Hi, we rent warehouse kit to firms with a peak season, and they keep asking for a small mobile robot that fetches bins. It should drive under a tote on the lowest rack level, lift it off, take it to a picking bench and set it down. Totes are 600 x 400 x 280 mm Euro boxes, 570 x 370 at the base, with up to 50 kg inside. Racks and benches hold them on two lengthwise tines, 30 mm wide, 20 deep, on 273 mm centres and open at the aisle end. The tops of the tines are 500 mm up in the racks and 700 at the benches. Bays are 600 mm clear. Aisles are 800, and it has to turn round in them with a tote on.

I want 2 m/s loaded, a stop within 2 m from whatever top speed you give it, and eight hours of running, with top-ups at our docks, which charge 50.4 V packs. Floors are dry concrete with lips of 4 mm and hollows of 2. The area is fenced with interlocked gates, but staff do go in, so keep the 25 mm finger gap of ISO 13854 where moving parts pass a cover. Renters are rough and don't read instructions. One person must be able to push a dead robot out of an aisle, and change a battery in ten minutes with hex keys. Keep it under 75 kg without the tote, so that two people can get it up a van ramp.

We'll take 1,000 a year and need parts plus assembly under 4,500 dollars. A contract machine builder will make it. They have no welding shop, they assemble by hand, and any tool has to pay for itself within three years' output.

---

**What the racks and aisles fix**

The tote's corners, with its play on the robot, sweep a circle of about 730 mm, so an 800 mm aisle leaves 35 each side. The robot must therefore spin about the tote's middle. A steered drive wheel at one end, with fixed wheels at the other, would turn about the fixed axle and use up that 35. I take two driven wheels on one axis under the middle of the lift, and a round body of 510 mm. The bumpers make it 530 long and about 500 wide, which fits a 600 bay.

To collect a tote, the robot passes below it, guides and all. The tallest guides stand 65 above the carrying surface, so that surface must drop below about 435. At the bench it must hold the tote some 10 mm above 700. That is about 275 mm of travel.

**Carrying past the tines**

The tines stay put while the tote rises, so the cradle is a comb. A folded channel 218 wide carries the middle of the tote, and a solid 25 x 20 bar carries each long wall. The slots between are 55 wide and 35 deep. With the tote lifted 10 off the tines, 8 remains below them. Sheet guides at the sides and rear and moulded ones at the front leave the base 4 mm of play each way.

**Lifting from a low body**

A vertical column would have to pack 275 mm of travel and its guides into the 223 mm between deck and lowered cradle. A single-stage scissor working from 12.5 to 62 degrees needs arms of 275 / 0.667 = 413 mm. Lying low, with its eyes, it is 433 long, and the body offers under 400 where it would stand. Two stages of 300 mm arms fit, and give 400 mm.

I stand two scissors across the direction of travel, 282 apart, which gives them a wide base against braking. In each stage a 40 x 20 steel bar joins the inner arms. It works in torsion and keeps both scissors at one height when the load lies off centre.

A low scissor is a poor lever. At 12.5 degrees the screw must push 2 / tan 12.5° = 9 times the load. Tote, contents, cradle and a share of the arms are about 63 kg, or 620 N, so the screw sees 5.6 kN. A 400 W servo of 1.27 Nm, through a 5:1 belt and a 5 mm lead at 87%, gives 6.9 kN. At 50 mm/s the slider's 152 mm take 3 s.

That force must not bend the deck. The foot beam holds both the screw's thrust bearings and the fixed feet, and the crossbar holds the nut and the sliding feet, so the force closes within the mechanism. The lower inner arms see (155 × cos 12.5° + 1,400 × sin 12.5°) N × 0.15 m = 68 Nm at the middle pin, or 41 MPa in 8 mm S355.

If the belt breaks, the load turns the screw with at most 5.6 kN × 5 mm / 2π = 4.5 Nm. A 5 Nm power-off brake on the screw's free end can hold that; the margin is thin, but friction in the lift adds to it. So the brake must grow to 9 Nm, twice the load's torque, and housing and skirt must widen for it, since the left wheel leaves only a few millimetres below it; a sensor on the screw must trip it when the belt goes. Lowered, the cradle rests on three legs.

**Grip that grows with the load**

I carry 60 kg as the empty mass, so the laden robot is 112 kg, or 1,100 N. Drive wheels on their own springs would press equally hard empty or full. To give the 425 N that I want laden, they would take 72% of the empty robot's weight and leave little on the casters to resist pitching. So each drive wheel shares a bogie with a front caster. The pivot lies 76 from the wheel and 91 from the caster's contact, which puts 91/167 = 54% of the bogie's load on the wheel. With the weight in the middle, and apart from the slight preload of the springs under the bogies' tails, both drive wheels carry 39% of the total, laden or empty.

Braking at 1.8 m/s² takes 202 N, or a friction of about 0.48 before load transfer. Two wheels at 10.8 Nm rated, on a radius of 72.5 mm, give 298 N. At 3,000 rpm through 9:1 the robot could do 2.5 m/s.

The reducer sits inside the wheel, with the tread's midplane within its hub bearing. The motors point inward and leave 72 mm between their ends, where the floor camera looks down. A rubber spring under each rocker's tail resists a nose dip, and buffers end the travel at 1.5 and 4.5 degrees.

**What a thousand a year allows**

The base needs two pivots in one line, domes for the rear casters and many pads. Without a welding shop a welded frame is out, and a die-casting die of this size would not pay back on 3,000 pieces. I sand-cast it in A356 with a 7 mm floor and machine only the seats. Both pivot pedestals are reamed in one line, which sets the wheels' toe and camber.

The deck is 10 mm aluminium plate. In steel it would weigh 8 kg more, over half of my margin to 75. Its seats for rails, foot beam and end block are milled in one set-up. Arms, cheeks and the sheet guides are laser-cut, and pins are turned. The covers are PC-ABS from two-plate moulds, with side cores for the front skirt's window and lamp slots, since they take the knocks and are the spares that renters will need most.

For the cost aim I use the same servo on all three axes, and one caster arm and one bearer for both sides.

**Power, leads and stopping**

The 50.4 V, 12 Ah pack suits 48 V servos. It slides in from the front and feeds one power board. Contacts in the rear panel take the dock's current. Power and signal leads run separately over the motors on arms of the battery tray, and every board lead ends in a plug. Only the tote sensor's thin cable climbs the scissors, tied to shafts and tie bar.

Two stop buttons and a front safety edge act on a safety controller, which brakes on a ramp and then cuts torque and power. A release button frees the wheel brakes of a dead robot. If the pack is flat too, a hand-held pack on the charging contacts feeds them.

**Building and opening it**

Casters, posts and bogies go on the casting first, then rear panel, electronics and tray. The lift is built and wired on its deck at the bench. It drops onto the four posts, takes a screw in each and one in each of the panel's two stays, and its leads plug in at the rear hatch and the open flank. Wheels, housing, cradle, battery and skirts follow. To change a battery, someone removes four skirt screws, two battery screws and the plugs, with the housing left on.

**Check against the brief**

- Tote and 50 kg: met; the lift has 6.9 kN, and 10 at its peak, against 5.6 at its lowest and the friction of its bushes. Safe holding waits for the 9 Nm brake.
- Heights: met. Lowered guides reach 453, below the tines' 480, and the tote's base can rise to 787, above the benches' 700.
- Bay: met, at about 500 mm, or 530 with the wider skirts. Aisle: to be tested; at about 730 mm it fits, if the robot stops within 35 mm of the middle.
- Speed: missed until the casters are settled. The drives reach 2.5 m/s, but small casters are usually rated for walking pace; I need a type rated for 2 m/s, and must still check that one is made in this size. Stop: to be tested. From 2.5 m/s the ramp takes 1.8 m by calculation, which leaves less than 0.1 s for reaction, so the wheel amplifier must hold the motors to 2,370 rpm, or 2 m/s: 2² / (2 × 1.8) = 1.1 m leaves 0.4 s. A dusty floor may not give the grip.
- Lips and hollows: taken one at a time, within the bogies' travel by geometry; to be tested at speed. The base still stands on four points, so one raised bogie can lighten a rear caster; how much load each drive wheel then keeps has to be worked out.
- Eight hours: to be tested. 605 Wh over 8 h is 76 W, of which computer, sensors, safety controller and lamps take 22, and the wheel brakes 14 while held open, so I count on the dock; the charging time follows from the trips per hour, which I must ask for. I must also ask whether the docks reach 58.8 V, where this pack is full; if not, pack or docks must change.
- Finger gap: 26 mm as drawn at the roof, where the tolerances of housing and lift must be added up and the opening widened if they exceed 1 mm; missed at the wheel arches, where the treads turn a few millimetres from the skirt's edge. The skirts must pass 25 mm outside the wheels, which makes the robot about 530 wide, still within the bay; the front safety edge must widen with them, or they would stick out past it. The scissors themselves are open and can trap a hand, so the lift may move only where the fence, at the benches too, keeps people out. Since staff do go in, an opened gate must stop lift and wheels through a safety-rated radio link to the safety controller, until it is reset from outside with everyone out.
- Pushing a dead robot: provided for; the effort is to be tested. Ten-minute battery change: to be tested.
- Rough renters who don't read: not shown; the three similar push buttons need marks, and the covers a knock test.
- Mass: met at an estimated 60 kg; I'll weigh the first one.
- 4,500 dollars, and the payback of the moulds: not costed; both must be before any tool is ordered.

Other points stay open. Power-off brakes can skid the wheels, most easily when the robot is empty; I must work out how far it then slides. With the cradle above its 420 mm travelling height the robot keeps to 0.3 m/s and 1 m/s², and a hard stop at full height still dips the nose and so lifts the rear casters; I must work out how far, and whether the tail springs must be stiffer. The obstacle lidar has no safety rating, so the fence stays necessary. The foundry should section the first casting under the amplifiers' thick pad, where it may feed badly.

The model that follows lacks the 9 Nm brake with its sensor, casters rated for 2 m/s, the motors' speed limit, the wider skirts and safety edge, the marks on the push buttons, and the radio link to the gates, and must not be released without them. I have still to work out how far the housing must grow for the brake, what carries the safety edge beside the wheels, where the chassis has no rim, and which radio stops the robot soon enough.

design.py (build123d, millimetres) builds the pieces and their assembly, and ends with product, the parts list, where each made piece names the folder of its shop programs. Its other words: bodies: what moves as one, the first standing still; joins: how the copies of a body hold; joints: a tree, each at 0 in the pose drawn; stops: copies that meet at the end of a range; loops: pins that close a linkage; couples: gears, screws, belts and cables; rolls: how it runs on the floor; order: each copy with the way it comes from, and how far; show: about six seconds of the product at work; along: threaded on before the wire is fixed; bends: pressed aside as the other moves; carries: the load of its use; yearly: how many are made in a year; spec: the ratings, loads, sizes and flows of such a product; drives: what moves each axis; tools: tool points with their payload; harnesses: wires and cables with their ends, holds and runs, cut to length. Part 1 of 4:

FILE: design.py
"""Round tote-carrying warehouse robot: two bogies with a drive wheel and a front caster each, two rear casters, and a double scissor lift. It drives toward -x."""

from functools import cache
from math import asin, ceil, cos, pi, radians, sin, sqrt, tan

from build123d import *


X, Y, Z = Vector(1, 0, 0), Vector(0, 1, 0), Vector(0, 0, 1)
BOTH = (-1, 1)  # left and right in y, front and rear in x
LOW = (Align.CENTER, Align.CENTER, Align.MIN)
PITCH = {3: 0.5, 4: 0.7, 5: 0.8, 6: 1.0, 8: 1.25, 12: 1.75}
CLEAR = {3: 3.4, 4: 4.5, 5: 5.5, 6: 6.6, 8: 9.0}
LEAD_IN = 0.5
PIVOT_LEAD_IN = 0.3  # it leaves the pivots a wide shoulder
BUSH_LEAD_IN = 1  # it clears the radius under the flange of an ISO 3547 bush
FIT = 0.04  # comes off the shaft in a running fit
PILOT_FIT = 0.02


def pair(x, y):
    return [(x, s * y) for s in BOTH]


def four(x, y):
    return pair(-x, y) + pair(x, y)


def polar(r, degrees):
    return r * cos(radians(degrees)), r * sin(radians(degrees))


def bolt_circle(d, count, start=0):
    return [polar(d / 2, start + 360 * k / count) for k in range(count)]


# Covers
BODY_R, BODY_FLAT, WALL, DRAFT = 255, 238, 3, 1
SLOPE = tan(radians(DRAFT))
SKIRT_Z0, SKIRT_Z1, SKIRT_EDGE_R, SKIRT_BLEND_R, SEAM = 45, 178, 8, 80, 1.6
SKIRT_MOUTH_R, SKIRT_MOUTH_FLAT = 228, 226
REST_R, REST_D, REST_ANGLES = 236, 11, {-1: (8, 48), 1: (20, 48)}  # hollow feet with which each half stands on the deck
SKIRT_SCREW_ANGLES, SKIRT_SCREW_Z = (-62, -44, 44, 62), 153  # on the flanks, so that a half comes off under the fitted housing
ARCH_R = 76
WINDOW_W, WINDOW_H, WINDOW_Z = 76, 34, 76
LAMP_SLOT_W, LAMP_SLOT_H, LAMP_SLOT_YS, LAMP_Z = 42, 6, (80, 134), 162
NOTCH_HALF, NOTCH_Z, NOTCH_R = 199, 116, 22
HOUSING_Z0, HOUSING_Z1, HOUSING_EDGE_R = 181, 296, 10
LEDGE_Z0, LEDGE_Z1, HOUSING_FLAT = 229, 244, 215
BROW_X, BROW_DEPTH, BROW_EDGE_R = -232, 10, 5
OPENING_X, OPENING_Y, OPENING_R, PINCH_GAP = 370, 382, 40, 26  # all that passes the roof keeps the finger gap of ISO 13854 from it
PANEL_R, PANEL_TOP_R, PANEL_HALF_ANGLE = 246, 250, 60
STOP_ANGLE, STOP_Z, STOP_FLOOR, STOP_NICHE = 43, 88, 231, 48
DOCK_FLOOR, DOCK_NICHE, DOCK_Y, CONTACT_Z, BUTTON_Z = 237, 84, 22, 66, 98
RELEASE_ANGLE, RELEASE_FLOOR, RELEASE_NICHE = 20, 245.3, 44  # a flat for the button that frees the wheel brakes
PANEL_FEET = [(222, -51), (222, 0), (222, 51)]  # radius and angle
STAYS, STAY_FLATS = pair(*polar(237.5, 41)), 10  # they hand a blow on a stop button to the deck
BUMPER_Z1, BUMPER_HALF_ANGLE, BUMPER_PROUD = 44, 70, 10

# Chassis
CLEARANCE = 25
FLOOR_Z, PAD_Z, RIM_R, RIM_T, CAST_DRAFT, CAST_FILLET = 32, 40, 243.5, 8, 2, 3
CAST_SLOPE = tan(radians(CAST_DRAFT))
FRONT_CASTERS, REAR_CASTERS = pair(-182, 51), pair(170, 80)
CASTERS = FRONT_CASTERS + REAR_CASTERS
CASTER_H, CASTER_D, CASTER_TRAIL, CASTER_HOLES, CASTER_PLATE_T = 65, 50, 15, 48, 4
DOME_R, DOME_WALL, DOME_Z, CASTER_SEAT_D = 47, 7, 74, 84
WELL_R, WELL_SLOT, WELL_BACK = 46, 8, 2  # in which a front caster swivels, and swings with its bogie
BOSS_Z, BOSS_D, BOARD_BOSSES, TRAY_LEGS = 83, 13, pair(134, 80) + pair(182, 45), pair(-188, 106) + pair(-60, 80)
CAMERA_WINDOW = (60, 72)
RIB_X, RIB_T, RIB_L = 39, 7, 290
POSTS, POST_FLATS, POST_STUD, POST_STUD_L, POST_Z = pair(-146, 175) + pair(111, 181), 22, 12, 17, 45
SCANNER_X, SCANNER_Z, SCANNER_EARS = -222, 60, 7
AMP_X, AMP_W, AMP_H, AMP_FOOT = 80, 62, 30, 4
LONG_AMP_L, SHORT_AMP_L, SHORT_AMP_Y = 144, 80, 116  # the wheel amplifier lies between safety controller and lift amplifier
AMP_SCREWS = [(AMP_X, y + s * (length / 2 - 5)) for y, length in ((-SHORT_AMP_Y, SHORT_AMP_L), (0, LONG_AMP_L), (SHORT_AMP_Y, SHORT_AMP_L)) for s in BOTH]
BOARD_X, BOARD_W, BOARD_L, BOARD_T = 160, 90, 224, 2
BOARD_HOLES = [(x - BOARD_X, y) for x, y in BOARD_BOSSES]
BOARD_SOCKETS = {  # reference and middle on the board; those of the lift's deck lie in its hatch
    "battery": ("J1", -27, -98), "charge": ("J2", 39, 0), "wheel supply": ("J3", -38, -2), "lift supply": ("J4", -38, 78),
    "wheel control": ("J5", -39, 26.5), "lift control": ("J6", -39, 99), "front": ("J7", -38, 51.5), "computer": ("J8", 18, 54),
    "camera": ("J9", 16, 36), "power": ("J10", 35, -34), "safety": ("J11", 2, -105), "lift": ("J12", 22, 26),
    "tote": ("J13", 34, 58), "left stop": ("J14", 32, -105), "right stop": ("J15", 32, 105), "reset": ("J16", 35, 36),
    "release": ("J17", 12, 105), "left brake": ("J18", -39, -18), "right brake": ("J19", -18, 23),
}
BATTERY, BATTERY_X, POD, POD_X, POD_Z = (158, 228, 60), -121, (30, 16, 28), -59, 43  # a pod on each side carries a socket
TRAY_T, TRAY_H, TRAY_L, BATTERY_SCREW_XS, BATTERY_SCREW_Z, TRAY_PLAY = 2, 26, 150, (-64, -44), 17, 1
TRAY_STOP_W, TRAY_STOP_H = 56, 20
LOOM_ROOT, LOOM_END, LOOM_Z, LOOM_W = 50, 143, 54, 12  # arms of the tray that carry the looms over the motors

# Wheel drives
WHEEL_D, RIM_D, RIM_BORE, TREAD_W = 145, 129, 98, 30
AXLE_Z = WHEEL_D / 2
DISC_D, DISC_T, DISC_BOSS_D, DISC_BOSS, DISC_SPIGOT = 128, 5, 96, 1, 3
HUB_SCREWS, RIM_SCREWS = bolt_circle(46, 3, 60), bolt_circle(112, 6, 30)
HUB_PILOT_D = 20
SERVO_W, SERVO_PILOT, SERVO_SHAFT, SERVO_FLANGE, SERVO_SCREWS = 60, 50, 14, 8, bolt_circle(70, 4, 45)  # 60 mm servo flange
REDUCER_D, REDUCER_L, REDUCER_SCREWS, WHEEL_RATIO = 92, 45, bolt_circle(80, 4), 9
# Each bogie gives the larger part of its load to the drive wheel, so that the grip grows with the payload. Its high pivot shortens the lever on which braking pitches the body;
# a rubber spring under its tail takes what is left, and the buffer behind that ends the dip.
ROCKER_X, ROCKER_Z, ROCKER_T, ROCKER_R, ROCKER_RANGE = -76, 114, 16, 47, (-1.5, 4.5)
NOSE_W, NOSE_R, NOSE_SCREW_X, NECK_Z = 38, 15, 12, 112  # the eye of rocker and lug
PEDESTAL_Y, PEDESTAL, PEDESTAL_Z, PEDESTAL_RELIEF = 152, (40, 26), ROCKER_Z + 17, (40, 20)
ROCKER_BUSH, PIN_GROOVE = (15, 17, 17, 23), (14, 8)  # ISO 3547 flanged bush: bore, outside, length, flange
NOSE_GAP = 1.1  # a bush's flange and its play
ROCKER_Y, LUG_Y = [PEDESTAL_Y - s * ((PEDESTAL[1] + ROCKER_T) / 2 + NOSE_GAP) for s in BOTH]
CASTER_ARM_T, FORK_W, FORK_PLAY, TAIL_L, TAIL_Z0, TAIL_Z1 = 10, 26, 7, 91, 64.3, 82
ROCKER_SPRINGS = pair(67, ROCKER_Y)
ROCKER_BUFFERS = pair(85, ROCKER_Y) + pair(-131, 120)  # under the rockers' tails and the caster arms
BUFFER_D, BUFFER_STUD, ROCKER_SPRING_H, ROCKER_BUFFER_H, LEG_BUFFER_H = 15, 8, 20, 15, 25

# Lift
DECK_Z0, DECK_Z1, DECK_R, DECK_FLAT, DECK_LUG_R, DECK_LUG_W = 148, 158, 243, 198, 250, 16
DECK_T = DECK_Z1 - DECK_Z0
SEAT_Z, DOWEL = 157, (5, 12)  # rails, foot beam and end block stand on seats that are milled in one set-up
ARM_L, ARM_T, ARM_END_R, ARM_MID_R = 300, 8, 15, 19
TIE_AT, TIE_W, TIE_T, TIE_SCREW_XS = -35, 40, 20, (-11, 11)  # a flat tie bar in each stage, from the middle of its arms
ARM_ANGLE, ARM_LOWEST, ARM_HIGHEST = 16, 12.5, 62
PIVOT_Z = 195
SPAN, RISE = polar(ARM_L, ARM_ANGLE)
FIXED_Y = polar(ARM_L, ARM_LOWEST)[0] / 2
SLIDER_Y, SLIDER_TOP_Y = FIXED_Y - SPAN, FIXED_Y - polar(ARM_L, ARM_HIGHEST)[0]
CROSS_Y, MID_Z, TOP_Z = FIXED_Y - SPAN / 2, PIVOT_Z + RISE, PIVOT_Z + 2 * RISE
BUSH_BORE, BUSH_D, BUSH_L, BUSH_FLANGE_D, BUSH_FLANGE = 18, 20, 9, 26, 1  # ISO 3547 flanged bush
END_PLAY = 0.3  # between a bush's flange and its shoulder; all flanges lie inboard, where only machined lengths add up
PLATE_PLAY = 1.3  # outboard of an arm: room for the plate's tolerance and its coat
BUSH_GRIP = 0.06  # interference in an H7 bore
INNER_X = 137  # inboard face of the inner arms
OUTER_X = INNER_X + ARM_T + PLATE_PLAY
CHEEK_X = INNER_X - BUSH_FLANGE - END_PLAY  # the shafts' shoulders, the outboard face of the cheeks, and the crossbar's end
JOURNAL_L = OUTER_X - CHEEK_X
SHAFT_D, SPIGOT_D, SPIGOT_L, HEAD_D, HEAD_T, SLEEVE_SPIGOT_L = 25, 14, 7, 24, 3, 11
STUD_KEY, STUD_KEY_DEPTH = 10, 5  # hexagon socket that holds a stud while its screw is tightened
ROLLER_D, ROLLER_L, ROLLER_TREAD, ROLLER_FLANGE_D = 26, 18, 9.4, 30
ROLLER_X = INNER_X + ARM_T - ROLLER_L
TRACK_W, CHEEK_R, CHEEK_LUG_R, CHEEK_SCREW_YS = ROLLER_D + 0.2, 18.5, 16, (-90, -30, 30, 90)
BEAM_W, CROSSBAR_H, CROSSBAR_STEP, CROSSBAR_MID = 36, 44, 8, 80
BEAM_X = OUTER_X - BUSH_FLANGE - END_PLAY
BEAM_NOTCH, BEAM_NOTCH_Z, BEAM_SCREWS, BEAM_DOWEL_X = (49, 115), 180, four(68, 9), 100
RAIL_X, RAIL_Y, RAIL_W, RAIL_L, RAIL_PITCH, BLOCK_H, BLOCK_SCREWS = 80, -67, 15, 210, 40, 16, four(12.5, 10)  # MGN15C
RAIL_HOLES = [k * RAIL_PITCH for k in range(-2, 3)]
BLOCK_GRIP = 16.5
SCREW_D, SCREW_LEAD, NUT_D, NUT_FLANGE = 16, 5, 28, 10  # SFU1605
NUT_SCREWS = [polar(19, a) for a in (-45, 0, 45, 135, 180, 225)]
THRUST_BEARING, END_BEARING = (12, 32, 10), (10, 26, 8)  # 7201 B and 6000
END_BLOCK_Y, END_BLOCK_T, END_BLOCK_W, END_BLOCK_FOOT, END_BLOCK_EAR, END_BLOCK_SCREW_X, END_BLOCK_DOWEL_X = -183, 14, 74, 106, 12, 46, 30
BRAKE_D, BRAKE_L, BRAKE_GRIP, BRAKE_SCREWS = 72, 26, 21, bolt_circle(62, 3, 90)  # holding brake on the ball screw's free end
BRAKE_Y = END_BLOCK_Y - END_BLOCK_T
PLATE_Y, PLATE_T, PLATE_SCREWS = FIXED_Y + BEAM_W / 2, 6, [(x, z) for x in (-30, 30) for z in (-22, 12)]
BELT_PITCH, BELT_W, BELT_T, BELT_Y, SMALL_TEETH, LARGE_TEETH, BELT_CENTRES = 3, 15, 1.3, 187, 24, 120, 84.8  # 411-3GT-15 with 7.6 teeth in mesh
MOTOR_RISE, PLATE_REACH, PLATE_TOP = 17, 66, 66
HOOD_LARGE_R, HOOD_SMALL_R, HOOD_H, HOOD_WALL, HOOD_SILL, HOOD_EAR_D, HOOD_SCREWS = 65, 18.5, 38, 2, 35, 18, [(-50, 51), (60, 53)]
MOTOR_X, MOTOR_Z = sqrt(BELT_CENTRES**2 - MOTOR_RISE**2), PIVOT_Z + MOTOR_RISE
STOP_RODS, STOP_ROD_FLATS, STOP_ROD_SINK = [(s * 40, -5) for s in BOTH], 13, 7  # x and z from the ball screw's axis
STOP_BUFFER_D, STOP_BUFFER_H = 20, 15  # the pair takes the peak force of the ball screw
STOP_ROD_Y = SLIDER_TOP_Y + BEAM_W / 2 + STOP_BUFFER_H
STOP_ROD_L, OVERRUN = FIXED_Y - BEAM_W / 2 - STOP_ROD_Y, 12  # the buffers give way before the rollers reach the ends of their tracks
LIMIT_X, LIMIT_SCREWS, LIMIT_SETTING = 126, [(-5, 14), (5, 14)], 4
LIMITS = [(-FIXED_Y - BEAM_W / 2, 1), (SLIDER_TOP_Y + BEAM_W / 2, -1)]  # where the crossbar's edge ends its travel, and the way the lead points
CAMERA_SCREWS = [(-18, -18), (18, 18)]
COMPUTER_X, COMPUTER, COMPUTER_EARS = -194, (40, 96, 76), 55
LAMP_R, LAMP_ANGLE, LAMP_L = 228, 27, 100
PILLARS, PILLAR_D = pair(-220, 24) + pair(194, 133), 10
PILLAR_L = HOUSING_Z1 - WALL - DECK_Z1
WAY_AT, WAY = (99, 92), (22, 36)  # for the lift motor's leads; the motor roofs it
HATCH_X, HATCH_W = 186, 132  # under the housing's roof, for the deck's leads

# Cradle and tote
# The cradle is a comb: a channel in the middle and a bearer on each side. The two slots between them are open at both ends, for the tines of a rack.
CRADLE_Z, CRADLE_T, CRADLE_FRONT, CRADLE_REAR, CRADLE_FLANGE, CRADLE_FLANGE_END, CRADLE_FLANGE_X = 420, 3, -335, 277, 20, 7, 220
CRADLE_Z0, BEARER_Z = CRADLE_Z - CRADLE_T, CRADLE_Z - CRADLE_FLANGE
TOTE, TOTE_BASE, TOTE_PLAY, TOTE_BAND_Z = (600, 400, 280), (570, 370), 4, 235
SEAT_X, SEAT_Y = TOTE_BASE[0] / 2 + TOTE_PLAY, TOTE_BASE[1] / 2 + TOTE_PLAY
BEARER_W, BEARER_SCREW_Y, SLOT_W, SLOT_DEPTH = 25, 6, 55, 35  # for tines 30 wide and 20 deep, 273 apart
BEARER_Y, CRADLE_HALF = SEAT_Y - BEARER_W / 2, SEAT_Y - BEARER_W - SLOT_W
CRADLE_WINDOWS = [(-20, 0, 150, 100), (-215, 0, 90, 100)]
MAT, MATS = (120, 22, 3), four(210, BEARER_Y) + pair(0, 80)
FINGER_W, FINGER_T, FINGER_TOP, FINGER_KNEE, FINGER_FLARE, FINGER_XS = 26, 5, 475, 448, 25, (0, 198)
FINGER_FOOT_W, FINGER_SCREW_X, FINGER_SCREW_Z = 44, 15, 13  # the screws stand well above the heel
REAR_GUIDE_Y, REAR_GUIDE_R, REAR_GUIDE_FOOT, REAR_GUIDE_SCREWS = 89, 10, 70, [(218, 0), *pair(266, 7)]
GUIDE_Y, GUIDE_W, GUIDE_H, GUIDE_LOW, GUIDE_SCREW_XS = 85, 36, 68, 10, (-9, 9)
GUIDE_RAMP, GUIDE_CATCH = 65, 22  # steep enough to push a full tote back over the mats
GUIDE_L = -SEAT_X - CRADLE_FRONT
GUIDE_X = CRADLE_FRONT + GUIDE_L / 2
FINGERS = [(Vector(x, s * SEAT_Y, BEARER_Z), Y * s) for s in BOTH for x in FINGER_XS]
LEGS, LEG_W, LEG_T, LEG_SCREW_X = [(188, -92), (-178, 96), (64, -BEARER_Y)], 25, 10, 7
DROP = 2 * (RISE - polar(ARM_L, ARM_LOWEST)[1])
LEG_Z = DECK_Z1 + LEG_BUFFER_H + ceil(10 * DROP) / 10  # the lowered cradle stands on its legs
LEG_L, SIDE_LEG_L = CRADLE_Z0 - LEG_Z, BEARER_Z - LEG_Z
EYE_AT, EYE_SCREW_Y = (90, 0), 11  # tote sensor


def facing(at, z, x=None):
    """The place of a piece whose own z points along z."""
    z = Vector(z)
    return Location(Plane(origin=at, z_dir=z, x_dir=x or (X if abs(z.X) < 1e-6 else Z.cross(z))))


def hole(at, along, d, depth, through=True, **more):
    return dict(at=Vector(at), along=Vector(along), d=d, depth=depth, through=through, **more)


def tapped(at, along, size, depth, through=False):
    """A blind hole is drilled four pitches deeper than its thread."""
    return hole(at, along, round(size - PITCH[size] + 0.01, 1), depth if through else depth + 4 * PITCH[size], through, tap=size, thread=depth)


def reamed(at, along, d, depth, through=True, lead=LEAD_IN):
    return hole(at, along, d, depth, through, ream=True, sink=d + 2 * lead)


def far_lead_ins(holes, lead=None):
    """The lead-ins at the other end of reamed through holes; without a size they are like the near ones."""
    return [hole(h["at"] + h["along"] * h["depth"], -h["along"], h["d"] - 1, 1, sink=h["d"] + 2 * lead if lead else h["sink"]) for h in holes if h.get("ream")]


def sunk(at, along, size, depth):
    """For an ISO 10642 head."""
    return hole(at, along, CLEAR[size], depth, sink=round(2.24 * size, 2))


def turned(points):
    """The solid that (radius, z) points sweep about z."""
    with BuildPart() as part:
        with BuildSketch(Plane.XZ):
            Polygon(*points, align=None)
        revolve(axis=Axis.Z)
    return part.part


def drill(holes):
    """Cuts the holes into the part that is being built."""
    cutters = []
    for h in holes:
        r = h["d"] / 2
        mouth = h.get("tap", h["d"]) / 2
        side = [(h["sink"] / 2, 0), (mouth, h["sink"] / 2 - mouth)] if "sink" in h else [(mouth, 0)]
        if "counterbore" in h:
            d, depth = h["counterbore"]
            side = [(d / 2, 0), (d / 2, depth), (r, depth)]
        if h["through"]:
            side += [(mouth, h["depth"]), (0, h["depth"])]
        else:
            side += [(mouth, h["thread"]), (r, h["thread"])] if "tap" in h else []
            side += [(r, h["depth"]), (0, h["depth"] + r / tan(radians(59)))]
        cutters.append(facing(h["at"], h["along"]) * turned([(0, 0), *side]))
    add(cutters, mode=Mode.SUBTRACT)


def rod(d, z0, z1, at=(0, 0), mode=Mode.ADD):
    with Locations((*at, z0)):
        Cylinder(d / 2, z1 - z0, align=LOW, mode=mode)


def block(x, y, z0, z1, at=(0, 0), mode=Mode.ADD):
    with Locations((*at, z0)):
        Box(x, y, z1 - z0, align=LOW, mode=mode)


def at_height(edges, z):
    return [e for e in edges if abs(e.bounding_box().min.Z - z) < 0.01 and abs(e.bounding_box().max.Z - z) < 0.01]


# ---------------------------------------------------------------- covers


@cache
def skirt_form(inset):
    """The drum of the skirt with its flats at the wheels; inset by a wall, it is the room inside."""
    top, r, flat = SKIRT_Z1 - inset, BODY_R - inset, BODY_FLAT - inset
    lean = (top - SKIRT_Z0) * SLOPE
    with BuildPart() as form:
        with Locations((0, 0, SKIRT_Z0)):
            Cone(r, r - lean, top - SKIRT_Z0, align=LOW, rotation=(0, 0, 90))
        with BuildSketch(Plane.YZ):
            Polygon((-flat, SKIRT_Z0), (flat, SKIRT_Z0), (flat - lean, top), (lean - flat, top), align=None)
        extrude(amount=BODY_R + 1, both=True, mode=Mode.INTERSECT)
        fillet([e for e in form.edges() if e.bounding_box().size.Z > 1], SKIRT_BLEND_R - inset)
        fillet(at_height(form.edges(), top), SKIRT_EDGE_R - inset)
    return form.part


def rests(end):
    return [p for x, y in (polar(REST_R, a) for a in REST_ANGLES[end]) for p in pair(end * x, y)]


def skirt_screw_ways(end):
    return [Vector(*polar(end, a)) for a in SKIRT_SCREW_ANGLES]


SKIRT_SCREW_R = BODY_R - (SKIRT_SCREW_Z - 3 - SKIRT_Z0) * SLOPE  # at the lower edge of the head


def skirt_holes(end):
    return [hole(out * SKIRT_SCREW_R + Z * SKIRT_SCREW_Z, -out, CLEAR[4], WALL + 0.5) for out in skirt_screw_ways(end)]


@cache
def skirt_outside(end):
    """One half of the drum, with the hollows of its rests."""
    depth = SKIRT_Z1 - DECK_Z1 - WALL
    with BuildPart() as half:
        add(skirt_form(0))
        with BuildSketch(Plane.XZ):
            crown = AXLE_Z + ARCH_R
            Polygon(*[(end * x, z) for x, z in ((SEAM / 2 - crown * SLOPE, 0), (300, 0), (300, 2 * crown), (SEAM / 2 + crown * SLOPE, 2 * crown))][::end], align=None)
        extrude(amount=BODY_R, both=True, mode=Mode.INTERSECT)
        with Locations([(*p, DECK_Z1 + WALL) for p in rests(end)]):
            Cone(REST_D / 2, REST_D / 2 + depth * SLOPE, depth, align=LOW, mode=Mode.SUBTRACT)
    return half.part


@cache
def skirt_shell(end):
    depth = SKIRT_Z1 - DECK_Z1
    with BuildPart() as room:
        add(skirt_form(WALL))
        with Locations([(*p, DECK_Z1) for p in rests(end)]):
            Cone(REST_D / 2 + 2.2, REST_D / 2 + 2.2 + depth * SLOPE, depth, align=LOW, mode=Mode.SUBTRACT)
    with BuildPart() as shell:
        add(skirt_outside(end))
        add(room.part, mode=Mode.SUBTRACT)
        with BuildSketch(Plane.XY.offset(SKIRT_Z1)):
            Circle(SKIRT_MOUTH_R)
            Rectangle(2 * BODY_R, 2 * SKIRT_MOUTH_FLAT, mode=Mode.INTERSECT)
        extrude(amount=-WALL - 1, mode=Mode.SUBTRACT)
        with BuildSketch(Plane.XZ):  # wheel arch
            x, z = polar(ARCH_R, 2)
            with BuildLine():
                ThreePointArc((x, AXLE_Z + z), (0, AXLE_Z + ARCH_R), (-x, AXLE_Z + z))
                Polyline((-x, AXLE_Z + z), (-x - 2.6, 0), (x + 2.6, 0), (x, AXLE_Z + z))
            make_face()
        extrude(amount=BODY_R, both=True, mode=Mode.SUBTRACT)
    return shell.part


def front_openings():
    """The drafted cores of the scanner's window and the lamp slots."""
    cores = []
    for y, z, w, h in [(0, WINDOW_Z, WINDOW_W, WINDOW_H)] + [(s * y, LAMP_Z, LAMP_SLOT_W, LAMP_SLOT_H) for s in BOTH for y in LAMP_SLOT_YS]:
        inside = sqrt((BODY_R - 2 * WALL) ** 2 - (abs(y) + w / 2) ** 2)
        with BuildPart() as core:
            with BuildSketch(Plane((-BODY_R - 10, y, z), x_dir=Y, z_dir=X)):
                RectangleRounded(w + 1, h + 1, 0.5 * h)
            extrude(amount=BODY_R + 10 - inside, taper=0.6)
        cores.append(core.part)
    return cores


def make_front_skirt():
    with BuildPart() as skirt:
        add(skirt_shell(-1))
        add(front_openings(), mode=Mode.SUBTRACT)
        drill(skirt_holes(-1))
    return skirt.part


def rear_skirt_moulding():
    with BuildPart() as skirt:
        add(skirt_shell(1))
        with BuildSketch(Plane.YZ.offset(120)) as notch:
            Polygon((-NOTCH_HALF - 3, 0), (NOTCH_HALF + 3, 0), (NOTCH_HALF, NOTCH_Z), (-NOTCH_HALF, NOTCH_Z), align=None)
            fillet(notch.vertices().group_by(Axis.Y)[-1], NOTCH_R)
        extrude(amount=BODY_R, mode=Mode.SUBTRACT)
        with BuildSketch(Plane.XY.offset(SKIRT_Z1)):  # it slides on past the housing's pillars
            with Locations([(x - PILLAR_D, y) for x, y in PILLARS[2:]]):
                SlotCenterToCenter(2 * PILLAR_D, PILLAR_D + 4)
        extrude(amount=-WALL - 1, mode=Mode.SUBTRACT)
    return skirt.part


def make_rear_skirt():
    with BuildPart() as skirt:
        add(rear_skirt_moulding())
        drill(skirt_holes(1))
    return skirt.part


def housing_drum(top, edge_r, inset):
    top, r = top - inset, BODY_R - inset
    with BuildPart() as drum:
        with BuildSketch(Plane.YZ) as section:
            Polygon((0, HOUSING_Z0), (r, HOUSING_Z0), (r - (top - HOUSING_Z0) * SLOPE, top), (0, top), align=None)
            fillet(section.vertices().group_by(Axis.Y)[-1].sort_by(Axis.X)[-1], edge_r - inset)
        revolve(axis=Axis.Z)
    return drum.part


@cache
def housing_form(inset):
    """The drum of the housing, narrowed above a sloping ledge on each side, and stepped down in a crescent at its brow."""
    top, brow = HOUSING_Z1 - inset, BROW_X + inset
    low, high, knee = BODY_FLAT - inset, HOUSING_FLAT - inset, inset * 0.55
    side = [(low, HOUSING_Z0), (low - (LEDGE_Z0 - HOUSING_Z0) * SLOPE, LEDGE_Z0 - knee), (high, LEDGE_Z1 - knee), (high - (top - LEDGE_Z1) * SLOPE, top + 0.2)]
    with BuildPart() as form:
        add(housing_drum(HOUSING_Z1, HOUSING_EDGE_R, inset))
        with BuildSketch(Plane.XZ):
            Polygon((-2 * BODY_R, top - 2 * BROW_DEPTH), (brow - 4, top - 2 * BROW_DEPTH), (brow, top), (-2 * BODY_R, top), align=None)
        extrude(amount=BODY_R, both=True, mode=Mode.SUBTRACT)
        add(housing_drum(HOUSING_Z1 - BROW_DEPTH, BROW_EDGE_R, inset))
        with BuildSketch(Plane.YZ) as across:
            Polygon(*side, *[(-y, z) for y, z in side[::-1]], align=None)
            for (_, z), radius in zip(side[1:], (6 - inset, 3 + inset, 6 - inset)):
                fillet([v for v in across.vertices() if abs(v.Y - z) < 0.01], radius)
        extrude(amount=BODY_R + 1, both=True, mode=Mode.INTERSECT)
    return form.part


def make_housing():
    with BuildPart() as housing:
        add(housing_form(0))
        add(housing_form(WALL), mode=Mode.SUBTRACT)
        with BuildSketch(Plane.XY.offset(HOUSING_Z1 - HOUSING_EDGE_R)):  # for the lift, with a bay for each leg
            RectangleRounded(OPENING_X, OPENING_Y, OPENING_R)
            with Locations(LEGS):
                RectangleRounded(LEG_W + 2 * PINCH_GAP, LEG_T + 2 * PINCH_GAP, PINCH_GAP)
            offset(amount=6)
            offset(amount=-6)
        extrude(amount=HOUSING_EDGE_R + 1, taper=DRAFT, mode=Mode.SUBTRACT)
        drill([hole((*p, HOUSING_Z1), -Z, CLEAR[5], WALL) for p in PILLARS])
    return housing.part


def niche(angle, floor):
    """The leaning floor of a niche in the rear panel; its origin lies at the skirt's hem."""
    out = Vector(*polar(1, angle), 0)
    return Plane(out * floor + Z * SKIRT_Z0, x_dir=Z.cross(out), z_dir=out - Z * SLOPE)


STOP_PLACES = [niche(s * STOP_ANGLE, STOP_FLOOR).location * Pos(0, STOP_Z - SKIRT_Z0) for s in BOTH]
BUTTON_PLACES = [niche(0, DOCK_FLOOR).location * Pos(s * DOCK_Y, BUTTON_Z - SKIRT_Z0) for s in BOTH] + [niche(RELEASE_ANGLE, RELEASE_FLOOR).location * Pos(0, BUTTON_Z - SKIRT_Z0)]
CONTACT_PLACES = [niche(0, DOCK_FLOOR).location * Pos(s * DOCK_Y, CONTACT_Z - SKIRT_Z0) for s in BOTH]
PANEL_HOLES = [hole(p.position, -p.z_axis.direction, d, WALL + 0.5) for places, d in ((STOP_PLACES + BUTTON_PLACES, 16.2), (CONTACT_PLACES, CLEAR[6])) for p in places]  # IEC 60947-5-1 D16


@cache
def panel_form(inset):
    height = NOTCH_Z + WALL - SKIRT_Z0
    with BuildPart() as form:
        with Locations((0, 0, SKIRT_Z0)):
            Cone(PANEL_R - inset, PANEL_R - inset + height * SLOPE, height, align=LOW, rotation=(0, 0, 180))
        for angle, floor, width in ((-STOP_ANGLE, STOP_FLOOR, STOP_NICHE), (0, DOCK_FLOOR, DOCK_NICHE), (RELEASE_ANGLE, RELEASE_FLOOR, RELEASE_NICHE), (STOP_ANGLE, STOP_FLOOR, STOP_NICHE)):
            seat = niche(angle, floor).offset(-inset)
            half = width / 2 + 0.6 * inset
            with BuildSketch(Plane(seat.origin, x_dir=seat.x_dir, z_dir=-seat.y_dir)) as plan:
                Polygon((-half, 0), (half, 0), (half + 16, 30), (-half - 16, 30), align=None)
                fillet(plan.vertices().group_by(Axis.Y)[0], 2 + inset)
            extrude(amount=2 * height, both=True, mode=Mode.SUBTRACT)
    return form.part


@cache
def panel_room():
    """What lies behind the panel and above its feet."""
    with BuildPart() as room:
        add(panel_form(WALL))
        with BuildSketch(Plane.XY.offset(SKIRT_Z0)):
            for r, angle in PANEL_FEET:
                with Locations(Rot(0, 0, angle) * Pos(r + 15, 0)):
                    SlotCenterToCenter(30, 15)
        extrude(amount=WALL, mode=Mode.SUBTRACT)
    return room.part


def panel_moulding():
    with BuildPart() as panel:
        add(panel_form(0))
        with Locations((0, 0, NOTCH_Z)):
            Cylinder(PANEL_TOP_R, WALL, align=LOW, rotation=(0, 0, 180))
        add(panel_room(), mode=Mode.SUBTRACT)
        for s in BOTH:
            split(bisect_by=Plane((0, 0, SKIRT_Z0), z_dir=(*polar(1, s * (PANEL_HALF_ANGLE - 90)), SLOPE)))
        drill([hole((*polar(*foot), SKIRT_Z0 + WALL), -Z, CLEAR[4], WALL) for foot in PANEL_FEET] + [hole((*p, NOTCH_Z), Z, CLEAR[4], WALL) for p in STAYS])
    return panel.part


def make_rear_panel():
    with BuildPart() as panel:
        add(panel_moulding())
        drill(PANEL_HOLES)
    return panel.part


STAY_L = DECK_Z0 - NOTCH_Z - WALL
STAY_HOLES = [tapped((0, 0, 0), Z, 4, 9), tapped((0, 0, STAY_L), -Z, 4, 9)]


def make_panel_stay():
    with BuildPart() as stay:
        with BuildSketch():
            RegularPolygon(STAY_FLATS / 2, 6, major_radius=False)
        extrude(amount=STAY_L)
        drill(STAY_HOLES)
    return stay.part


def make_bumper():
    """A rounded strip round the chassis rim; the safety edge at the front has the same outside, and its stroke before the skirt."""
    r = BODY_R + BUMPER_PROUD
    with BuildPart() as bumper:
        with BuildSketch(Plane.XZ.rotated((0, 0, -BUMPER_HALF_ANGLE))) as section:
            Polygon((RIM_R, CLEARANCE), (r, CLEARANCE), (r, BUMPER_Z1), (RIM_R - (BUMPER_Z1 - CLEARANCE) * CAST_SLOPE, BUMPER_Z1), align=None)
            fillet(section.vertices().group_by(Axis.X)[-1], 6)
        revolve(axis=Axis.Z, revolution_arc=2 * BUMPER_HALF_ANGLE)
    return bumper.part


# ---------------------------------------------------------------- chassis

CASTER_PLATE_HOLES = four(CASTER_HOLES / 2, CASTER_HOLES / 2)
FRONT_CASTER_SCREWS, REAR_CASTER_SCREWS = [[(x + u, y + v) for x, y in casters for u, v in CASTER_PLATE_HOLES] for casters in (FRONT_CASTERS, REAR_CASTERS)]
SCANNER_SCREWS = pair(SCANNER_X, SCANNER_EARS)
PANEL_SCREWS = [polar(*foot) for foot in PANEL_FEET]
PEDESTALS = pair(ROCKER_X, PEDESTAL_Y)
PEDESTAL_SIDES = [(x, y + s * (PEDESTAL[1] + PEDESTAL_RELIEF[1]) / 2) for x, y in PEDESTALS for s in BOTH]
TOOLING_FOOT, TOOLING_FOOT_D = (180, 0), 13  # the casting lies on it and on the pedestals for its first cuts; a stub stays
# Round pads: place, diameter, the level they stand on, and their machined top
CHASSIS_PADS = (
    [(p, 36, FLOOR_Z, POST_Z) for p in POSTS]
    + [(p, 20, FLOOR_Z, POST_Z) for p in ROCKER_BUFFERS + ROCKER_SPRINGS]
    + [(p, BOSS_D, FLOOR_Z, SKIRT_Z0) for p in PANEL_SCREWS]
    + [((SCANNER_X - 3, 0), 26, FLOOR_Z, SCANNER_Z), (TOOLING_FOOT, TOOLING_FOOT_D, FLOOR_Z, POST_Z)]
    + [(p, BOSS_D, FLOOR_Z, BOSS_Z) for p in TRAY_LEGS]
    + [(p, BOSS_D, DOME_Z, BOSS_Z) for p in BOARD_BOSSES]
)
DOME_WEBS = pair(223, 71) + pair(197, 127)  # they fill the wedges between domes and rim
COLD_PAD = (34, 316)  # under the amplifiers
FEED_RIB_W, FEED_RIB_Z = 12, 37  # low ribs feed the front legs from the risers on the buffers' pads, and the tooling foot from the gate
FEED_RIBS = [*zip(TRAY_LEGS[:2], ROCKER_BUFFERS[2:]), (TOOLING_FOOT, (RIM_R - RIM_T / 2, 0))]
CHASSIS_TOP_HOLES = (
    [tapped((*p, POST_Z), -Z, 5, 10) for p in ROCKER_BUFFERS + ROCKER_SPRINGS]
    + [tapped((*p, PAD_Z), -Z, 4, 9) for p in AMP_SCREWS]
    + [tapped((*p, SKIRT_Z0), -Z, 4, 10) for p in PANEL_SCREWS]
    + [tapped((*p, SCANNER_Z), -Z, 4, 10) for p in SCANNER_SCREWS]
    + [tapped((*p, BOSS_Z), -Z, 4, 10) for p in TRAY_LEGS]
    + [tapped((*p, BOSS_Z), -Z, 3, 8) for p in BOARD_BOSSES]
)
CHASSIS_UNDER_HOLES = [tapped((*p, CASTER_H), Z, 6, DOME_Z - CASTER_H, True) for p in REAR_CASTER_SCREWS]
DRAINS = pair(-56, 106) + pair(125, 145)  # they also hold the casting on the mill's fixture
DRAIN_HOLES = [hole((*p, CLEARANCE), Z, CLEAR[6], FLOOR_Z - CLEARANCE) for p in DRAINS]
NOSE_SCREWS = [(ROCKER_X + k * NOSE_SCREW_X, s * y) for s in BOTH for y in (LUG_Y, ROCKER_Y) for k in BOTH]
# Both pedestals are reamed in one line, which sets the wheels' toe and camber.
PEDESTAL_BORES = [reamed((ROCKER_X, s * (PEDESTAL_Y + PEDESTAL[1] / 2), ROCKER_Z), Y * -s, ROCKER_BUSH[0], PEDESTAL[1]) for s in BOTH]
CHASSIS_JIG_HOLES = (
    [tapped((*p, POST_Z), -Z, POST_STUD, POST_Z - CLEARANCE, True) for p in POSTS]
    + PEDESTAL_BORES + far_lead_ins(PEDESTAL_BORES)
    + [tapped((*p, PEDESTAL_Z), -Z, 6, PEDESTAL_Z - ROCKER_Z - 6, True) for p in PEDESTALS]
    + [hole((*p, CLEARANCE), Z, 9, FLOOR_Z - CLEARANCE) for p in NOSE_SCREWS]  # for a driver
)


def cast_boss(d, z0, z1, crown=0):
    """A drafted round pad with a fillet at its root; d is its diameter at the root."""
    with BuildPart() as boss:
        with BuildSketch(Plane.XZ) as section:
            r, foot = d / 2, d / 2 + CAST_FILLET + 0.2
            Polygon((0, z0 - 1), (foot, z0 - 1), (foot, z0 - 0.1), (r, z0 - 0.1), (r - (z1 - z0) * CAST_SLOPE, z1), (0, z1), align=None)
            fillet(section.vertices().sort_by_distance((r, z0, 0))[0], CAST_FILLET)
            if crown:
                fillet(section.vertices().sort_by_distance((r, z1, 0))[0], crown)
        revolve(axis=Axis.Z)
    return boss.part


def cast_rib(start, end):
    """A drafted feeding rib on the floor, with fillets at its root."""
    way = Vector(end) - Vector(start)
    with BuildPart() as rib:
        with BuildSketch(Plane((*start, 0), x_dir=Z.cross(way), z_dir=way)):
            r, foot = FEED_RIB_W / 2, FEED_RIB_W / 2 + CAST_FILLET + 0.2
            side = [(foot, FLOOR_Z - 1), (foot, FLOOR_Z - 0.1), (r, FLOOR_Z - 0.1), (r - (FEED_RIB_Z - FLOOR_Z) * CAST_SLOPE, FEED_RIB_Z)]
            Polygon(*side, *[(-x, z) for x, z in side[::-1]], align=None)
            fillet([vertices().sort_by_distance((s * r, FLOOR_Z, 0))[0] for s in BOTH], CAST_FILLET)
        extrude(amount=way.length)
    return rib.part


def cast_pedestal():
    """With stock on both sides, and a fillet at its root."""
    with BuildPart() as pedestal:
        block(PEDESTAL[0] + 8, PEDESTAL[1] + 18, FLOOR_Z - 1, FLOOR_Z - 0.1)
        with BuildSketch(Plane.XY.offset(FLOOR_Z - 0.1)):
            RectangleRounded(PEDESTAL[0], PEDESTAL[1] + 10, 7)
        extrude(amount=PEDESTAL_Z - FLOOR_Z + 0.1, taper=CAST_DRAFT)
        fillet([e for e in at_height(pedestal.edges(), FLOOR_Z - 0.1) if e.length < PEDESTAL[0]] + at_height(pedestal.edges(), PEDESTAL_Z), CAST_FILLET)
    return pedestal.part


def caster_room():
    """The cored dome in which a rear caster swivels."""
    height = CASTER_H - 2 - CLEARANCE
    with BuildPart() as room:
        with Locations((0, 0, CLEARANCE)):
            Cone(DOME_R, DOME_R - height * CAST_SLOPE, height, align=LOW)
        fillet(room.edges().sort_by(Axis.Z)[-1], CAST_FILLET)
    return room.part


def chassis_casting(stock=0):
    """The sand casting without its cores; stock is left on the pads."""
    with BuildPart() as casting:
        rod(2 * RIM_R + 10, CLEARANCE, FLOOR_Z)
        for end in BOTH:  # rim
            with BuildSketch(Plane.XZ.rotated((0, 0, 90 - 90 * end - 80))) as rim:
                inside = RIM_R - RIM_T
                Polygon((inside - 5, FLOOR_Z - 1), (RIM_R + 2, FLOOR_Z - 1), (RIM_R + 2, BUMPER_Z1), (inside + 0.5, BUMPER_Z1), (inside, FLOOR_Z - 0.1), (inside - 5, FLOOR_Z - 0.1), align=None)
                fillet(rim.vertices().sort_by_distance((inside, FLOOR_Z, 0))[0], CAST_FILLET + 1)
            revolve(axis=Axis.Z, revolution_arc=160)
        for x, (w, length), top in ((-RIB_X, (RIB_T, RIB_L), BUMPER_Z1), (RIB_X, (RIB_T, RIB_L), BUMPER_Z1), (AMP_X, COLD_PAD, PAD_Z + stock)):
            with BuildSketch(Plane((x, 0, FLOOR_Z))):
                RectangleRounded(w, length, 3)
            extrude(amount=top - FLOOR_Z, taper=CAST_DRAFT)
            fillet([e for e in at_height(casting.edges(), FLOOR_Z) if abs(e.center().X - x) < w and abs(e.center().Y) < length / 2 + 1 and e.length < length], CAST_FILLET)
        add([Pos(*p) * cast_pedestal() for p in PEDESTALS])
        add([Pos(*p) * cast_boss(2 * (DOME_R + DOME_WALL), FLOOR_Z, DOME_Z, 5) for p in REAR_CASTERS])
        add([Pos(*p) * cast_boss(16, FLOOR_Z, BUMPER_Z1 - 1) for p in DOME_WEBS])
        add([Pos(*p) * cast_boss(d + 2 * (z1 - z0) * CAST_SLOPE, z0, z1 + stock) for p, d, z0, z1 in CHASSIS_PADS])
        add([cast_rib(*ends) for ends in FEED_RIBS])
        with Locations((0, 0, CLEARANCE)):
            Cone(RIM_R, RIM_R - PEDESTAL_Z * CAST_SLOPE, PEDESTAL_Z, align=LOW, rotation=(0, 0, 90), mode=Mode.INTERSECT)
        for at, (w, length) in [((0, 0), CAMERA_WINDOW)] + [((0, s * (y + 50)), (w, 100)) for s in BOTH for y, w in ((155, 108), (196, 160))]:  # camera, rockers, wheels
            with BuildSketch(Plane((*at, CLEARANCE))):
                RectangleRounded(w, length, 8)
            extrude(amount=BUMPER_Z1 - CLEARANCE + 1, taper=-CAST_DRAFT, mode=Mode.SUBTRACT)
        for x, y in FRONT_CASTERS:
            with BuildSketch(Plane((x + WELL_BACK, y, CLEARANCE))):
                SlotCenterToCenter(WELL_SLOT, 2 * WELL_R)
            extrude(amount=BUMPER_Z1 - CLEARANCE + 1, taper=-CAST_DRAFT, mode=Mode.SUBTRACT)
    return casting.part


def make_chassis():
    with BuildPart() as chassis:
        add(chassis_casting())
        add([Pos(*p) * caster_room() for p in REAR_CASTERS], mode=Mode.SUBTRACT)
        for p in REAR_CASTERS:
            rod(CASTER_SEAT_D, CASTER_H - 3, CASTER_H, p, Mode.SUBTRACT)
        with BuildSketch(Plane.XY.offset(FLOOR_Z - 1)):  # sides of the pedestals
            with Locations(PEDESTAL_SIDES):
                SlotCenterToCenter(*PEDESTAL_RELIEF)
        extrude(amount=PEDESTAL_Z, mode=Mode.SUBTRACT)
        drill(CHASSIS_TOP_HOLES + CHASSIS_UNDER_HOLES + DRAIN_HOLES + CHASSIS_JIG_HOLES)
    return chassis.part


POST_L, POST_RELIEF = DECK_Z0 - POST_Z, (9.4, 3)
POST_HOLE = tapped((0, 0, POST_L), -Z, 8, 16)
POST_END = [(POST_STUD / 2 - 1.3, -POST_STUD_L), (POST_STUD / 2, 1.3 - POST_STUD_L), (POST_STUD / 2, -POST_RELIEF[1])]


def make_post():
    with BuildPart() as post:
        with BuildSketch():
            RegularPolygon(POST_FLATS / 2, 6, major_radius=False)
        extrude(amount=POST_L)
        rod(POST_RELIEF[0], -POST_RELIEF[1], 0)
        add(turned([(0, -POST_STUD_L), *POST_END, (0, -POST_RELIEF[1])]))
        drill([POST_HOLE])
    return post.part


TRAY_HALF = (BATTERY[1] + TRAY_PLAY) / 2 + TRAY_T  # the battery is screwed to the left side, and the right side guides it
TRAY_WINDOW = (25, 0, 60, 120)


def loom_arm():
    """It rises from a side of the tray, and reaches rearward over the motor."""
    low, high = LOOM_Z - LOOM_W / 2, LOOM_Z + LOOM_W / 2
    with BuildSketch() as arm:
        Polygon((LOOM_ROOT, TRAY_H), (TRAY_L / 2, TRAY_H), (TRAY_L / 2, low), (LOOM_END, low), (LOOM_END, high), (LOOM_ROOT, high), align=None)
        fillet([v for v in arm.vertices() if v.Y > TRAY_H + 1], 4)
    return arm.sketch


def make_battery_tray():
    with BuildPart() as tray:
        with BuildSketch(Plane.YZ):
            for inset, mode in ((0, Mode.ADD), (TRAY_T, Mode.SUBTRACT)):
                with Locations((0, TRAY_H)):
                    RectangleRounded(2 * (TRAY_HALF - inset), 2 * (TRAY_H - inset), 2 * TRAY_T - inset, mode=mode)
            Rectangle(3 * TRAY_HALF, 2 * TRAY_H, mode=Mode.INTERSECT)
        extrude(amount=TRAY_L / 2, both=True)
        for s in BOTH:
            extrude(Plane.XZ.offset(s * (TRAY_HALF - TRAY_T / 2)) * loom_arm(), TRAY_T / 2, both=True)
        with BuildSketch(Plane.XZ) as stop:  # the battery meets it where its screws line up
            x = BATTERY[0] / 2
            Polygon((TRAY_L / 2, 0), (x + TRAY_T, 0), (x + TRAY_T, TRAY_STOP_H), (x, TRAY_STOP_H), (x, TRAY_T), (TRAY_L / 2, TRAY_T), align=None)
            fillet(stop.vertices().sort_by_distance((x, TRAY_T, 0))[0], TRAY_T)
            fillet(stop.vertices().sort_by_distance((x + TRAY_T, 0, 0))[0], 2 * TRAY_T)
        extrude(amount=TRAY_STOP_W / 2, both=True)
        with BuildSketch():
            with Locations(TRAY_WINDOW[:2]):
                RectangleRounded(*TRAY_WINDOW[2:], 8)
        extrude(amount=TRAY_T, mode=Mode.SUBTRACT)
        drill([hole((x - BATTERY_X, y, 0), Z, CLEAR[4], TRAY_T) for x, y in TRAY_LEGS])
        drill([hole((x, -TRAY_HALF, BATTERY_SCREW_Z), Y, CLEAR[5], TRAY_T) for x in BATTERY_SCREW_XS])
    return tray.part


CONTACT_D, CONTACT_T, CONTACT_STUD = 26, 6, 14


def make_charging_contact():
    r = CONTACT_D / 2
    return turned([(0, CONTACT_T), (r - 2, CONTACT_T), (r, CONTACT_T - 2), (r, 0), (2.2, 0), (2.2, -2), (3, -2), (3, 0.8 - CONTACT_STUD), (2.2, -CONTACT_STUD), (0, -CONTACT_STUD)])


def make_power_board():
    with BuildPart() as board:
        with BuildSketch():
            Rectangle(BOARD_W, BOARD_L)
            with Locations(BOARD_HOLES):
                Circle(1.6, mode=Mode.SUBTRACT)
        extrude(amount=BOARD_T)
    return board.part


# ---------------------------------------------------------------- wheel drives

# Rocker and lug have their origin on the pivot.
AXLE_AT = Vector(-ROCKER_X, AXLE_Z - ROCKER_Z, ROCKER_T / 2)
NOSE_SEAT = CASTER_H + CASTER_ARM_T - ROCKER_Z
NOSE_EYE = reamed((0, 0, ROCKER_T / 2), -Z, ROCKER_BUSH[1], ROCKER_T, lead=BUSH_LEAD_IN)

NOSE_THREADS = [tapped((s * NOSE_SCREW_X, NOSE_SEAT, 0), Y, 6, 17) for s in BOTH]
ROCKER_HOLES = [tapped(AXLE_AT + p, -Z, 5, ROCKER_T, True) for p in SERVO_SCREWS] + [hole(AXLE_AT + p, -Z, CLEAR[6], ROCKER_T) for p in REDUCER_SCREWS] + [NOSE_EYE]
ROCKER_BORE = reamed(AXLE_AT, -Z, SERVO_PILOT, ROCKER_T)


def lug_outline():
    with BuildSketch() as outline:
        with Locations((0, NOSE_SEAT)):
            Rectangle(NOSE_W, NOSE_R - NOSE_SEAT, align=(Align.CENTER, Align.MIN))
        fillet(outline.vertices().group_by(Axis.Y)[-1], 12)
    return outline.sketch


def make_pivot_lug():
    with BuildPart() as lug:
        extrude(lug_outline(), ROCKER_T / 2, both=True)
        drill([NOSE_EYE] + far_lead_ins([NOSE_EYE]) + NOSE_THREADS)
    return lug.part


def rocker_outline():
    with BuildSketch() as outline:
        Polygon((-NOSE_W / 2, NOSE_SEAT), (AXLE_AT.X, NOSE_SEAT), (AXLE_AT.X - 20, NECK_Z - ROCKER_Z), (0, NOSE_R), (-NOSE_W / 2, NOSE_R), align=None)
        fillet(outline.vertices().group_by(Axis.Y)[-1].sort_by(Axis.X)[0], 12)
        with Locations((AXLE_AT.X, AXLE_AT.Y)):
            Circle(ROCKER_R)
        with Locations((AXLE_AT.X, TAIL_Z0 - ROCKER_Z)):
            Rectangle(TAIL_L, TAIL_Z1 - TAIL_Z0, align=Align.MIN)
        fillet([v for v in outline.vertices() if abs(v.X - AXLE_AT.X) < ROCKER_R], 9)
        fillet(outline.vertices().group_by(Axis.X)[-1], 2)
    return outline.sketch


def make_rocker():
    with BuildPart() as rocker:
        extrude(rocker_outline(), ROCKER_T / 2, both=True)
        drill(ROCKER_HOLES + [ROCKER_BORE] + far_lead_ins([NOSE_EYE, ROCKER_BORE]) + NOSE_THREADS)
    return rocker.part


CASTER_ARM_HOLES = [tapped((*p, CASTER_ARM_T), -Z, 6, CASTER_ARM_T, True) for p in FRONT_CASTER_SCREWS[4:]] + [hole((*p, CASTER_ARM_T), -Z, CLEAR[6], CASTER_ARM_T) for p in NOSE_SCREWS[4:]]


def caster_arm_outline():
    """The right one, which carries the caster and forks round the pedestal to rocker and lug; the left one is the same piece turned over."""
    (x, y), half = FRONT_CASTERS[1], CASTER_HOLES / 2 + 7
    root, rear = ROCKER_X - PEDESTAL[0] / 2 - FORK_PLAY, ROCKER_X + NOSE_W / 2
    inner, outer = LUG_Y + ROCKER_T / 2, ROCKER_Y - ROCKER_T / 2
    fork = [(rear, inner - FORK_W), (rear, inner), (root, inner), (root, outer), (rear, outer), (rear, outer + FORK_W), (root - FORK_W, outer + FORK_W), (root - FORK_W, outer - 6)]
    with BuildSketch() as outline:
        Polygon((x - half, y - half), (x + half, y - half), (root + 8, inner - FORK_W), *fork, (x + 12, y + half), (x - half, y + half), align=None)
        fillet(outline.vertices(), 4)
    return outline.sketch


def make_caster_arm():
    with BuildPart() as arm:
        extrude(caster_arm_outline(), CASTER_ARM_T)
        drill(CASTER_ARM_HOLES)
    return arm.part


DISC_HOLES = [sunk((*p, DISC_T + DISC_BOSS), -Z, 8, DISC_T + DISC_BOSS + DISC_SPIGOT) for p in HUB_SCREWS] + [sunk((*p, DISC_T), -Z, 5, DISC_T) for p in RIM_SCREWS]


def stepped(z, way, *steps, lead=LEAD_IN):
    """The outline of a shaft's end from its face at z: each (diameter, length) begins with a lead-in."""
    points = []
    for d, length in steps:
        points += [(d / 2 - lead, z), (d / 2, z + way * lead), (d / 2, z + way * length)]
        z += way * length
    return points


DISC_BACK = stepped(-2 * DISC_SPIGOT, 1, (HUB_PILOT_D - PILOT_FIT, DISC_SPIGOT), (RIM_BORE - FIT, DISC_SPIGOT), (DISC_D, DISC_T - 1))
DISC_FACE = stepped(DISC_T + DISC_BOSS, -1, (DISC_BOSS_D, DISC_BOSS), (DISC_D, 1))


def make_wheel_disc():
    with BuildPart() as disc:
        add(turned([(0, DISC_BACK[0][1]), *DISC_BACK[:-1], *DISC_FACE[-2::-1], (0, DISC_FACE[0][1])]))
        drill(DISC_HOLES)
    return disc.part


RIM_HOLES = [tapped((*p, TREAD_W), -Z, 5, 13) for p in RIM_SCREWS]


def make_wheel_rim():
    with BuildPart() as rim:
        rod(RIM_D, 0, TREAD_W)
        rod(RIM_BORE, 0, TREAD_W, mode=Mode.SUBTRACT)
        chamfer(rim.edges().filter_by(GeomType.CIRCLE).group_by(SortBy.RADIUS)[0], LEAD_IN)
        drill(RIM_HOLES)
    return rim.part


def make_tread():
    with BuildPart() as tread:
        with BuildSketch(Plane.XZ) as section:
            with BuildLine():
                Polyline((WHEEL_D / 2 - 1, TREAD_W), (RIM_D / 2, TREAD_W), (RIM_D / 2, 0), (WHEEL_D / 2 - 1, 0))
                ThreePointArc((WHEEL_D / 2 - 1, 0), (WHEEL_D / 2, TREAD_W / 2), (WHEEL_D / 2 - 1, TREAD_W))
            make_face()
            fillet(section.vertices().group_by(Axis.X)[-1], 2)
        revolve(axis=Axis.Z)
    return tread.part


PIN_HALF = ROCKER_Y - PEDESTAL_Y + ROCKER_T / 2 + END_PLAY
PIN_OUTLINE = stepped(PIN_HALF, -1, (ROCKER_BUSH[0] - FIT, 2 * PIN_HALF), (20, HEAD_T))


def make_rocker_pin():
    """z = 0 is the middle of the pedestal, where a set screw enters the groove."""
    with BuildPart() as pin:
        add(turned([(0, PIN_HALF), *PIN_OUTLINE, (0, PIN_OUTLINE[-1][1])]))
        rod(ROCKER_BUSH[0], -PIN_GROOVE[1] / 2, PIN_GROOVE[1] / 2, mode=Mode.SUBTRACT)
        rod(PIN_GROOVE[0], -PIN_GROOVE[1] / 2, PIN_GROOVE[1] / 2)
    return pin.part


# ---------------------------------------------------------------- lift

RAIL_SCREWS = [(s * RAIL_X, RAIL_Y + y) for s in BOTH for y in RAIL_HOLES]
FOOT_BEAM_SCREWS = [(x, FIXED_Y + y) for x, y in BEAM_SCREWS]
END_BLOCK_SCREWS = [(s * END_BLOCK_SCREW_X, END_BLOCK_Y - END_BLOCK_T / 2) for s in BOTH]
DOWELS = [(s * x, y) for x, y in ((BEAM_DOWEL_X, FIXED_Y), (END_BLOCK_DOWEL_X, END_BLOCK_Y - END_BLOCK_T / 2)) for s in BOTH]
SENSOR_SCREWS = [(LIMIT_X + u, y + way * v) for y, way in LIMITS for u, v in LIMIT_SCREWS]
COMPUTER_SCREWS = [(COMPUTER_X, s * COMPUTER_EARS) for s in BOTH]
LAMP_PLACES = [Rot(0, 0, 180 - s * LAMP_ANGLE) * Pos(LAMP_R, 0, DECK_Z1) for s in BOTH]
LAMP_SCREWS = [tuple((place * Pos(-8, s * 35)).position)[:2] for place in LAMP_PLACES for s in BOTH]
SKIRT_SCREW_WAYS = skirt_screw_ways(-1) + skirt_screw_ways(1)
# Milled seats: middle, sizes and corner radius; a rail's groove guides it on both sides
DECK_SEATS = [((s * RAIL_X, RAIL_Y), (RAIL_W + FIT, RAIL_L + 10), 4) for s in BOTH] + [((0, FIXED_Y), (2 * BEAM_X + 16, BEAM_W + 2), 8), ((0, BRAKE_Y), (END_BLOCK_FOOT + 16, 2 * END_BLOCK_T + 2), 8)]
SEAT_T = SEAT_Z - DECK_Z0
DECK_SEAT_HOLES = [tapped((*p, SEAT_T), -Z, size, SEAT_T, True) for size, places in ((3, RAIL_SCREWS), (5, END_BLOCK_SCREWS), (6, FOOT_BEAM_SCREWS)) for p in places]
DECK_DOWEL_HOLES = [reamed((*p, SEAT_T), -Z, DOWEL[0], DOWEL[1] / 2 + 0.5, False) for p in DOWELS]
DECK_HOLES = (
    [tapped((*p, DECK_T), -Z, size, DECK_T, True) for size, places in ((3, SENSOR_SCREWS + LAMP_SCREWS), (4, COMPUTER_SCREWS), (5, LEGS)) for p in places]
    + [sunk((*p, DECK_T), -Z, 8, DECK_T) for p in POSTS]
    + [hole((*p, DECK_T), -Z, CLEAR[4], DECK_T) for p in CAMERA_SCREWS + STAYS]
    + [sunk((*p, 0), Z, 5, DECK_T) for p in PILLARS]  # the battery slides in beneath them
    + [hole((*p, DECK_T), -Z, 8, DECK_T) for p in PANEL_SCREWS[::2]]  # for a driver
    + [tapped(out * DECK_LUG_R + Z * (SKIRT_SCREW_Z - DECK_Z0), -out, 4, 11) for out in SKIRT_SCREW_WAYS]
)


def deck_outline():
    with BuildSketch() as outline:
        Circle(DECK_R)
        Rectangle(3 * DECK_R, 2 * DECK_FLAT, mode=Mode.INTERSECT)
        for angle in SKIRT_SCREW_ANGLES:  # lugs for the skirts
            Rectangle(3 * DECK_R, DECK_LUG_W, rotation=angle)
        Circle(DECK_LUG_R, mode=Mode.INTERSECT)
        with Locations((0, DECK_FLAT)):  # room for the large pulley
            RectangleRounded(104, 48, 6, mode=Mode.SUBTRACT)
        with Locations((HATCH_X, 0)):
            RectangleRounded(DECK_R, HATCH_W, 8, align=(Align.MIN, Align.CENTER), mode=Mode.SUBTRACT)
        with Locations(WAY_AT):
            RectangleRounded(*WAY, 8, mode=Mode.SUBTRACT)
    return outline.sketch


def make_deck():
    with BuildPart() as deck:
        extrude(deck_outline(), DECK_T)
        with BuildSketch(Plane.XY.offset(SEAT_T)):
            for at, sizes, r in DECK_SEATS:
                with Locations(at):
                    RectangleRounded(*sizes, r)
        extrude(amount=DECK_T, mode=Mode.SUBTRACT)
        drill(DECK_HOLES + DECK_SEAT_HOLES + DECK_DOWEL_HOLES)
    return deck.part


def arm_outline():
    """Widest at the middle pin, where it is bent most."""
    lean = asin((ARM_MID_R - ARM_END_R) / (ARM_L / 2))
    (ex, ey), (mx, my) = [(x + r * sin(lean), r * cos(lean)) for x, r in ((ARM_L / 2, ARM_END_R), (0, ARM_MID_R))]
    crest = my + mx * tan(lean)
    with BuildSketch() as outline:
        with BuildLine():
            for s in BOTH:
                ThreePointArc((s * ex, -s * ey), (s * (ARM_L / 2 + ARM_END_R), 0), (s * ex, s * ey))
                Polyline((s * ex, s * ey), (0, s * crest), (-s * ex, s * ey))
        make_face()
    return outline.sketch


def arm_holes(*bores):
    """From the lower end to the upper; z = 0 is the inboard face, from which the bushes go in."""
    eyes = [reamed((k * ARM_L / 2, 0, 0), Z, d, ARM_T, lead=BUSH_LEAD_IN if d == BUSH_D else PIVOT_LEAD_IN) for k, d in zip((-1, 0, 1), bores)]
    return eyes + far_lead_ins(eyes, PIVOT_LEAD_IN)


INNER_ARM_HOLES = arm_holes(BUSH_D, BUSH_D, BUSH_D) + [sunk((TIE_AT + x, 0, ARM_T), -Z, 8, ARM_T) for x in TIE_SCREW_XS]
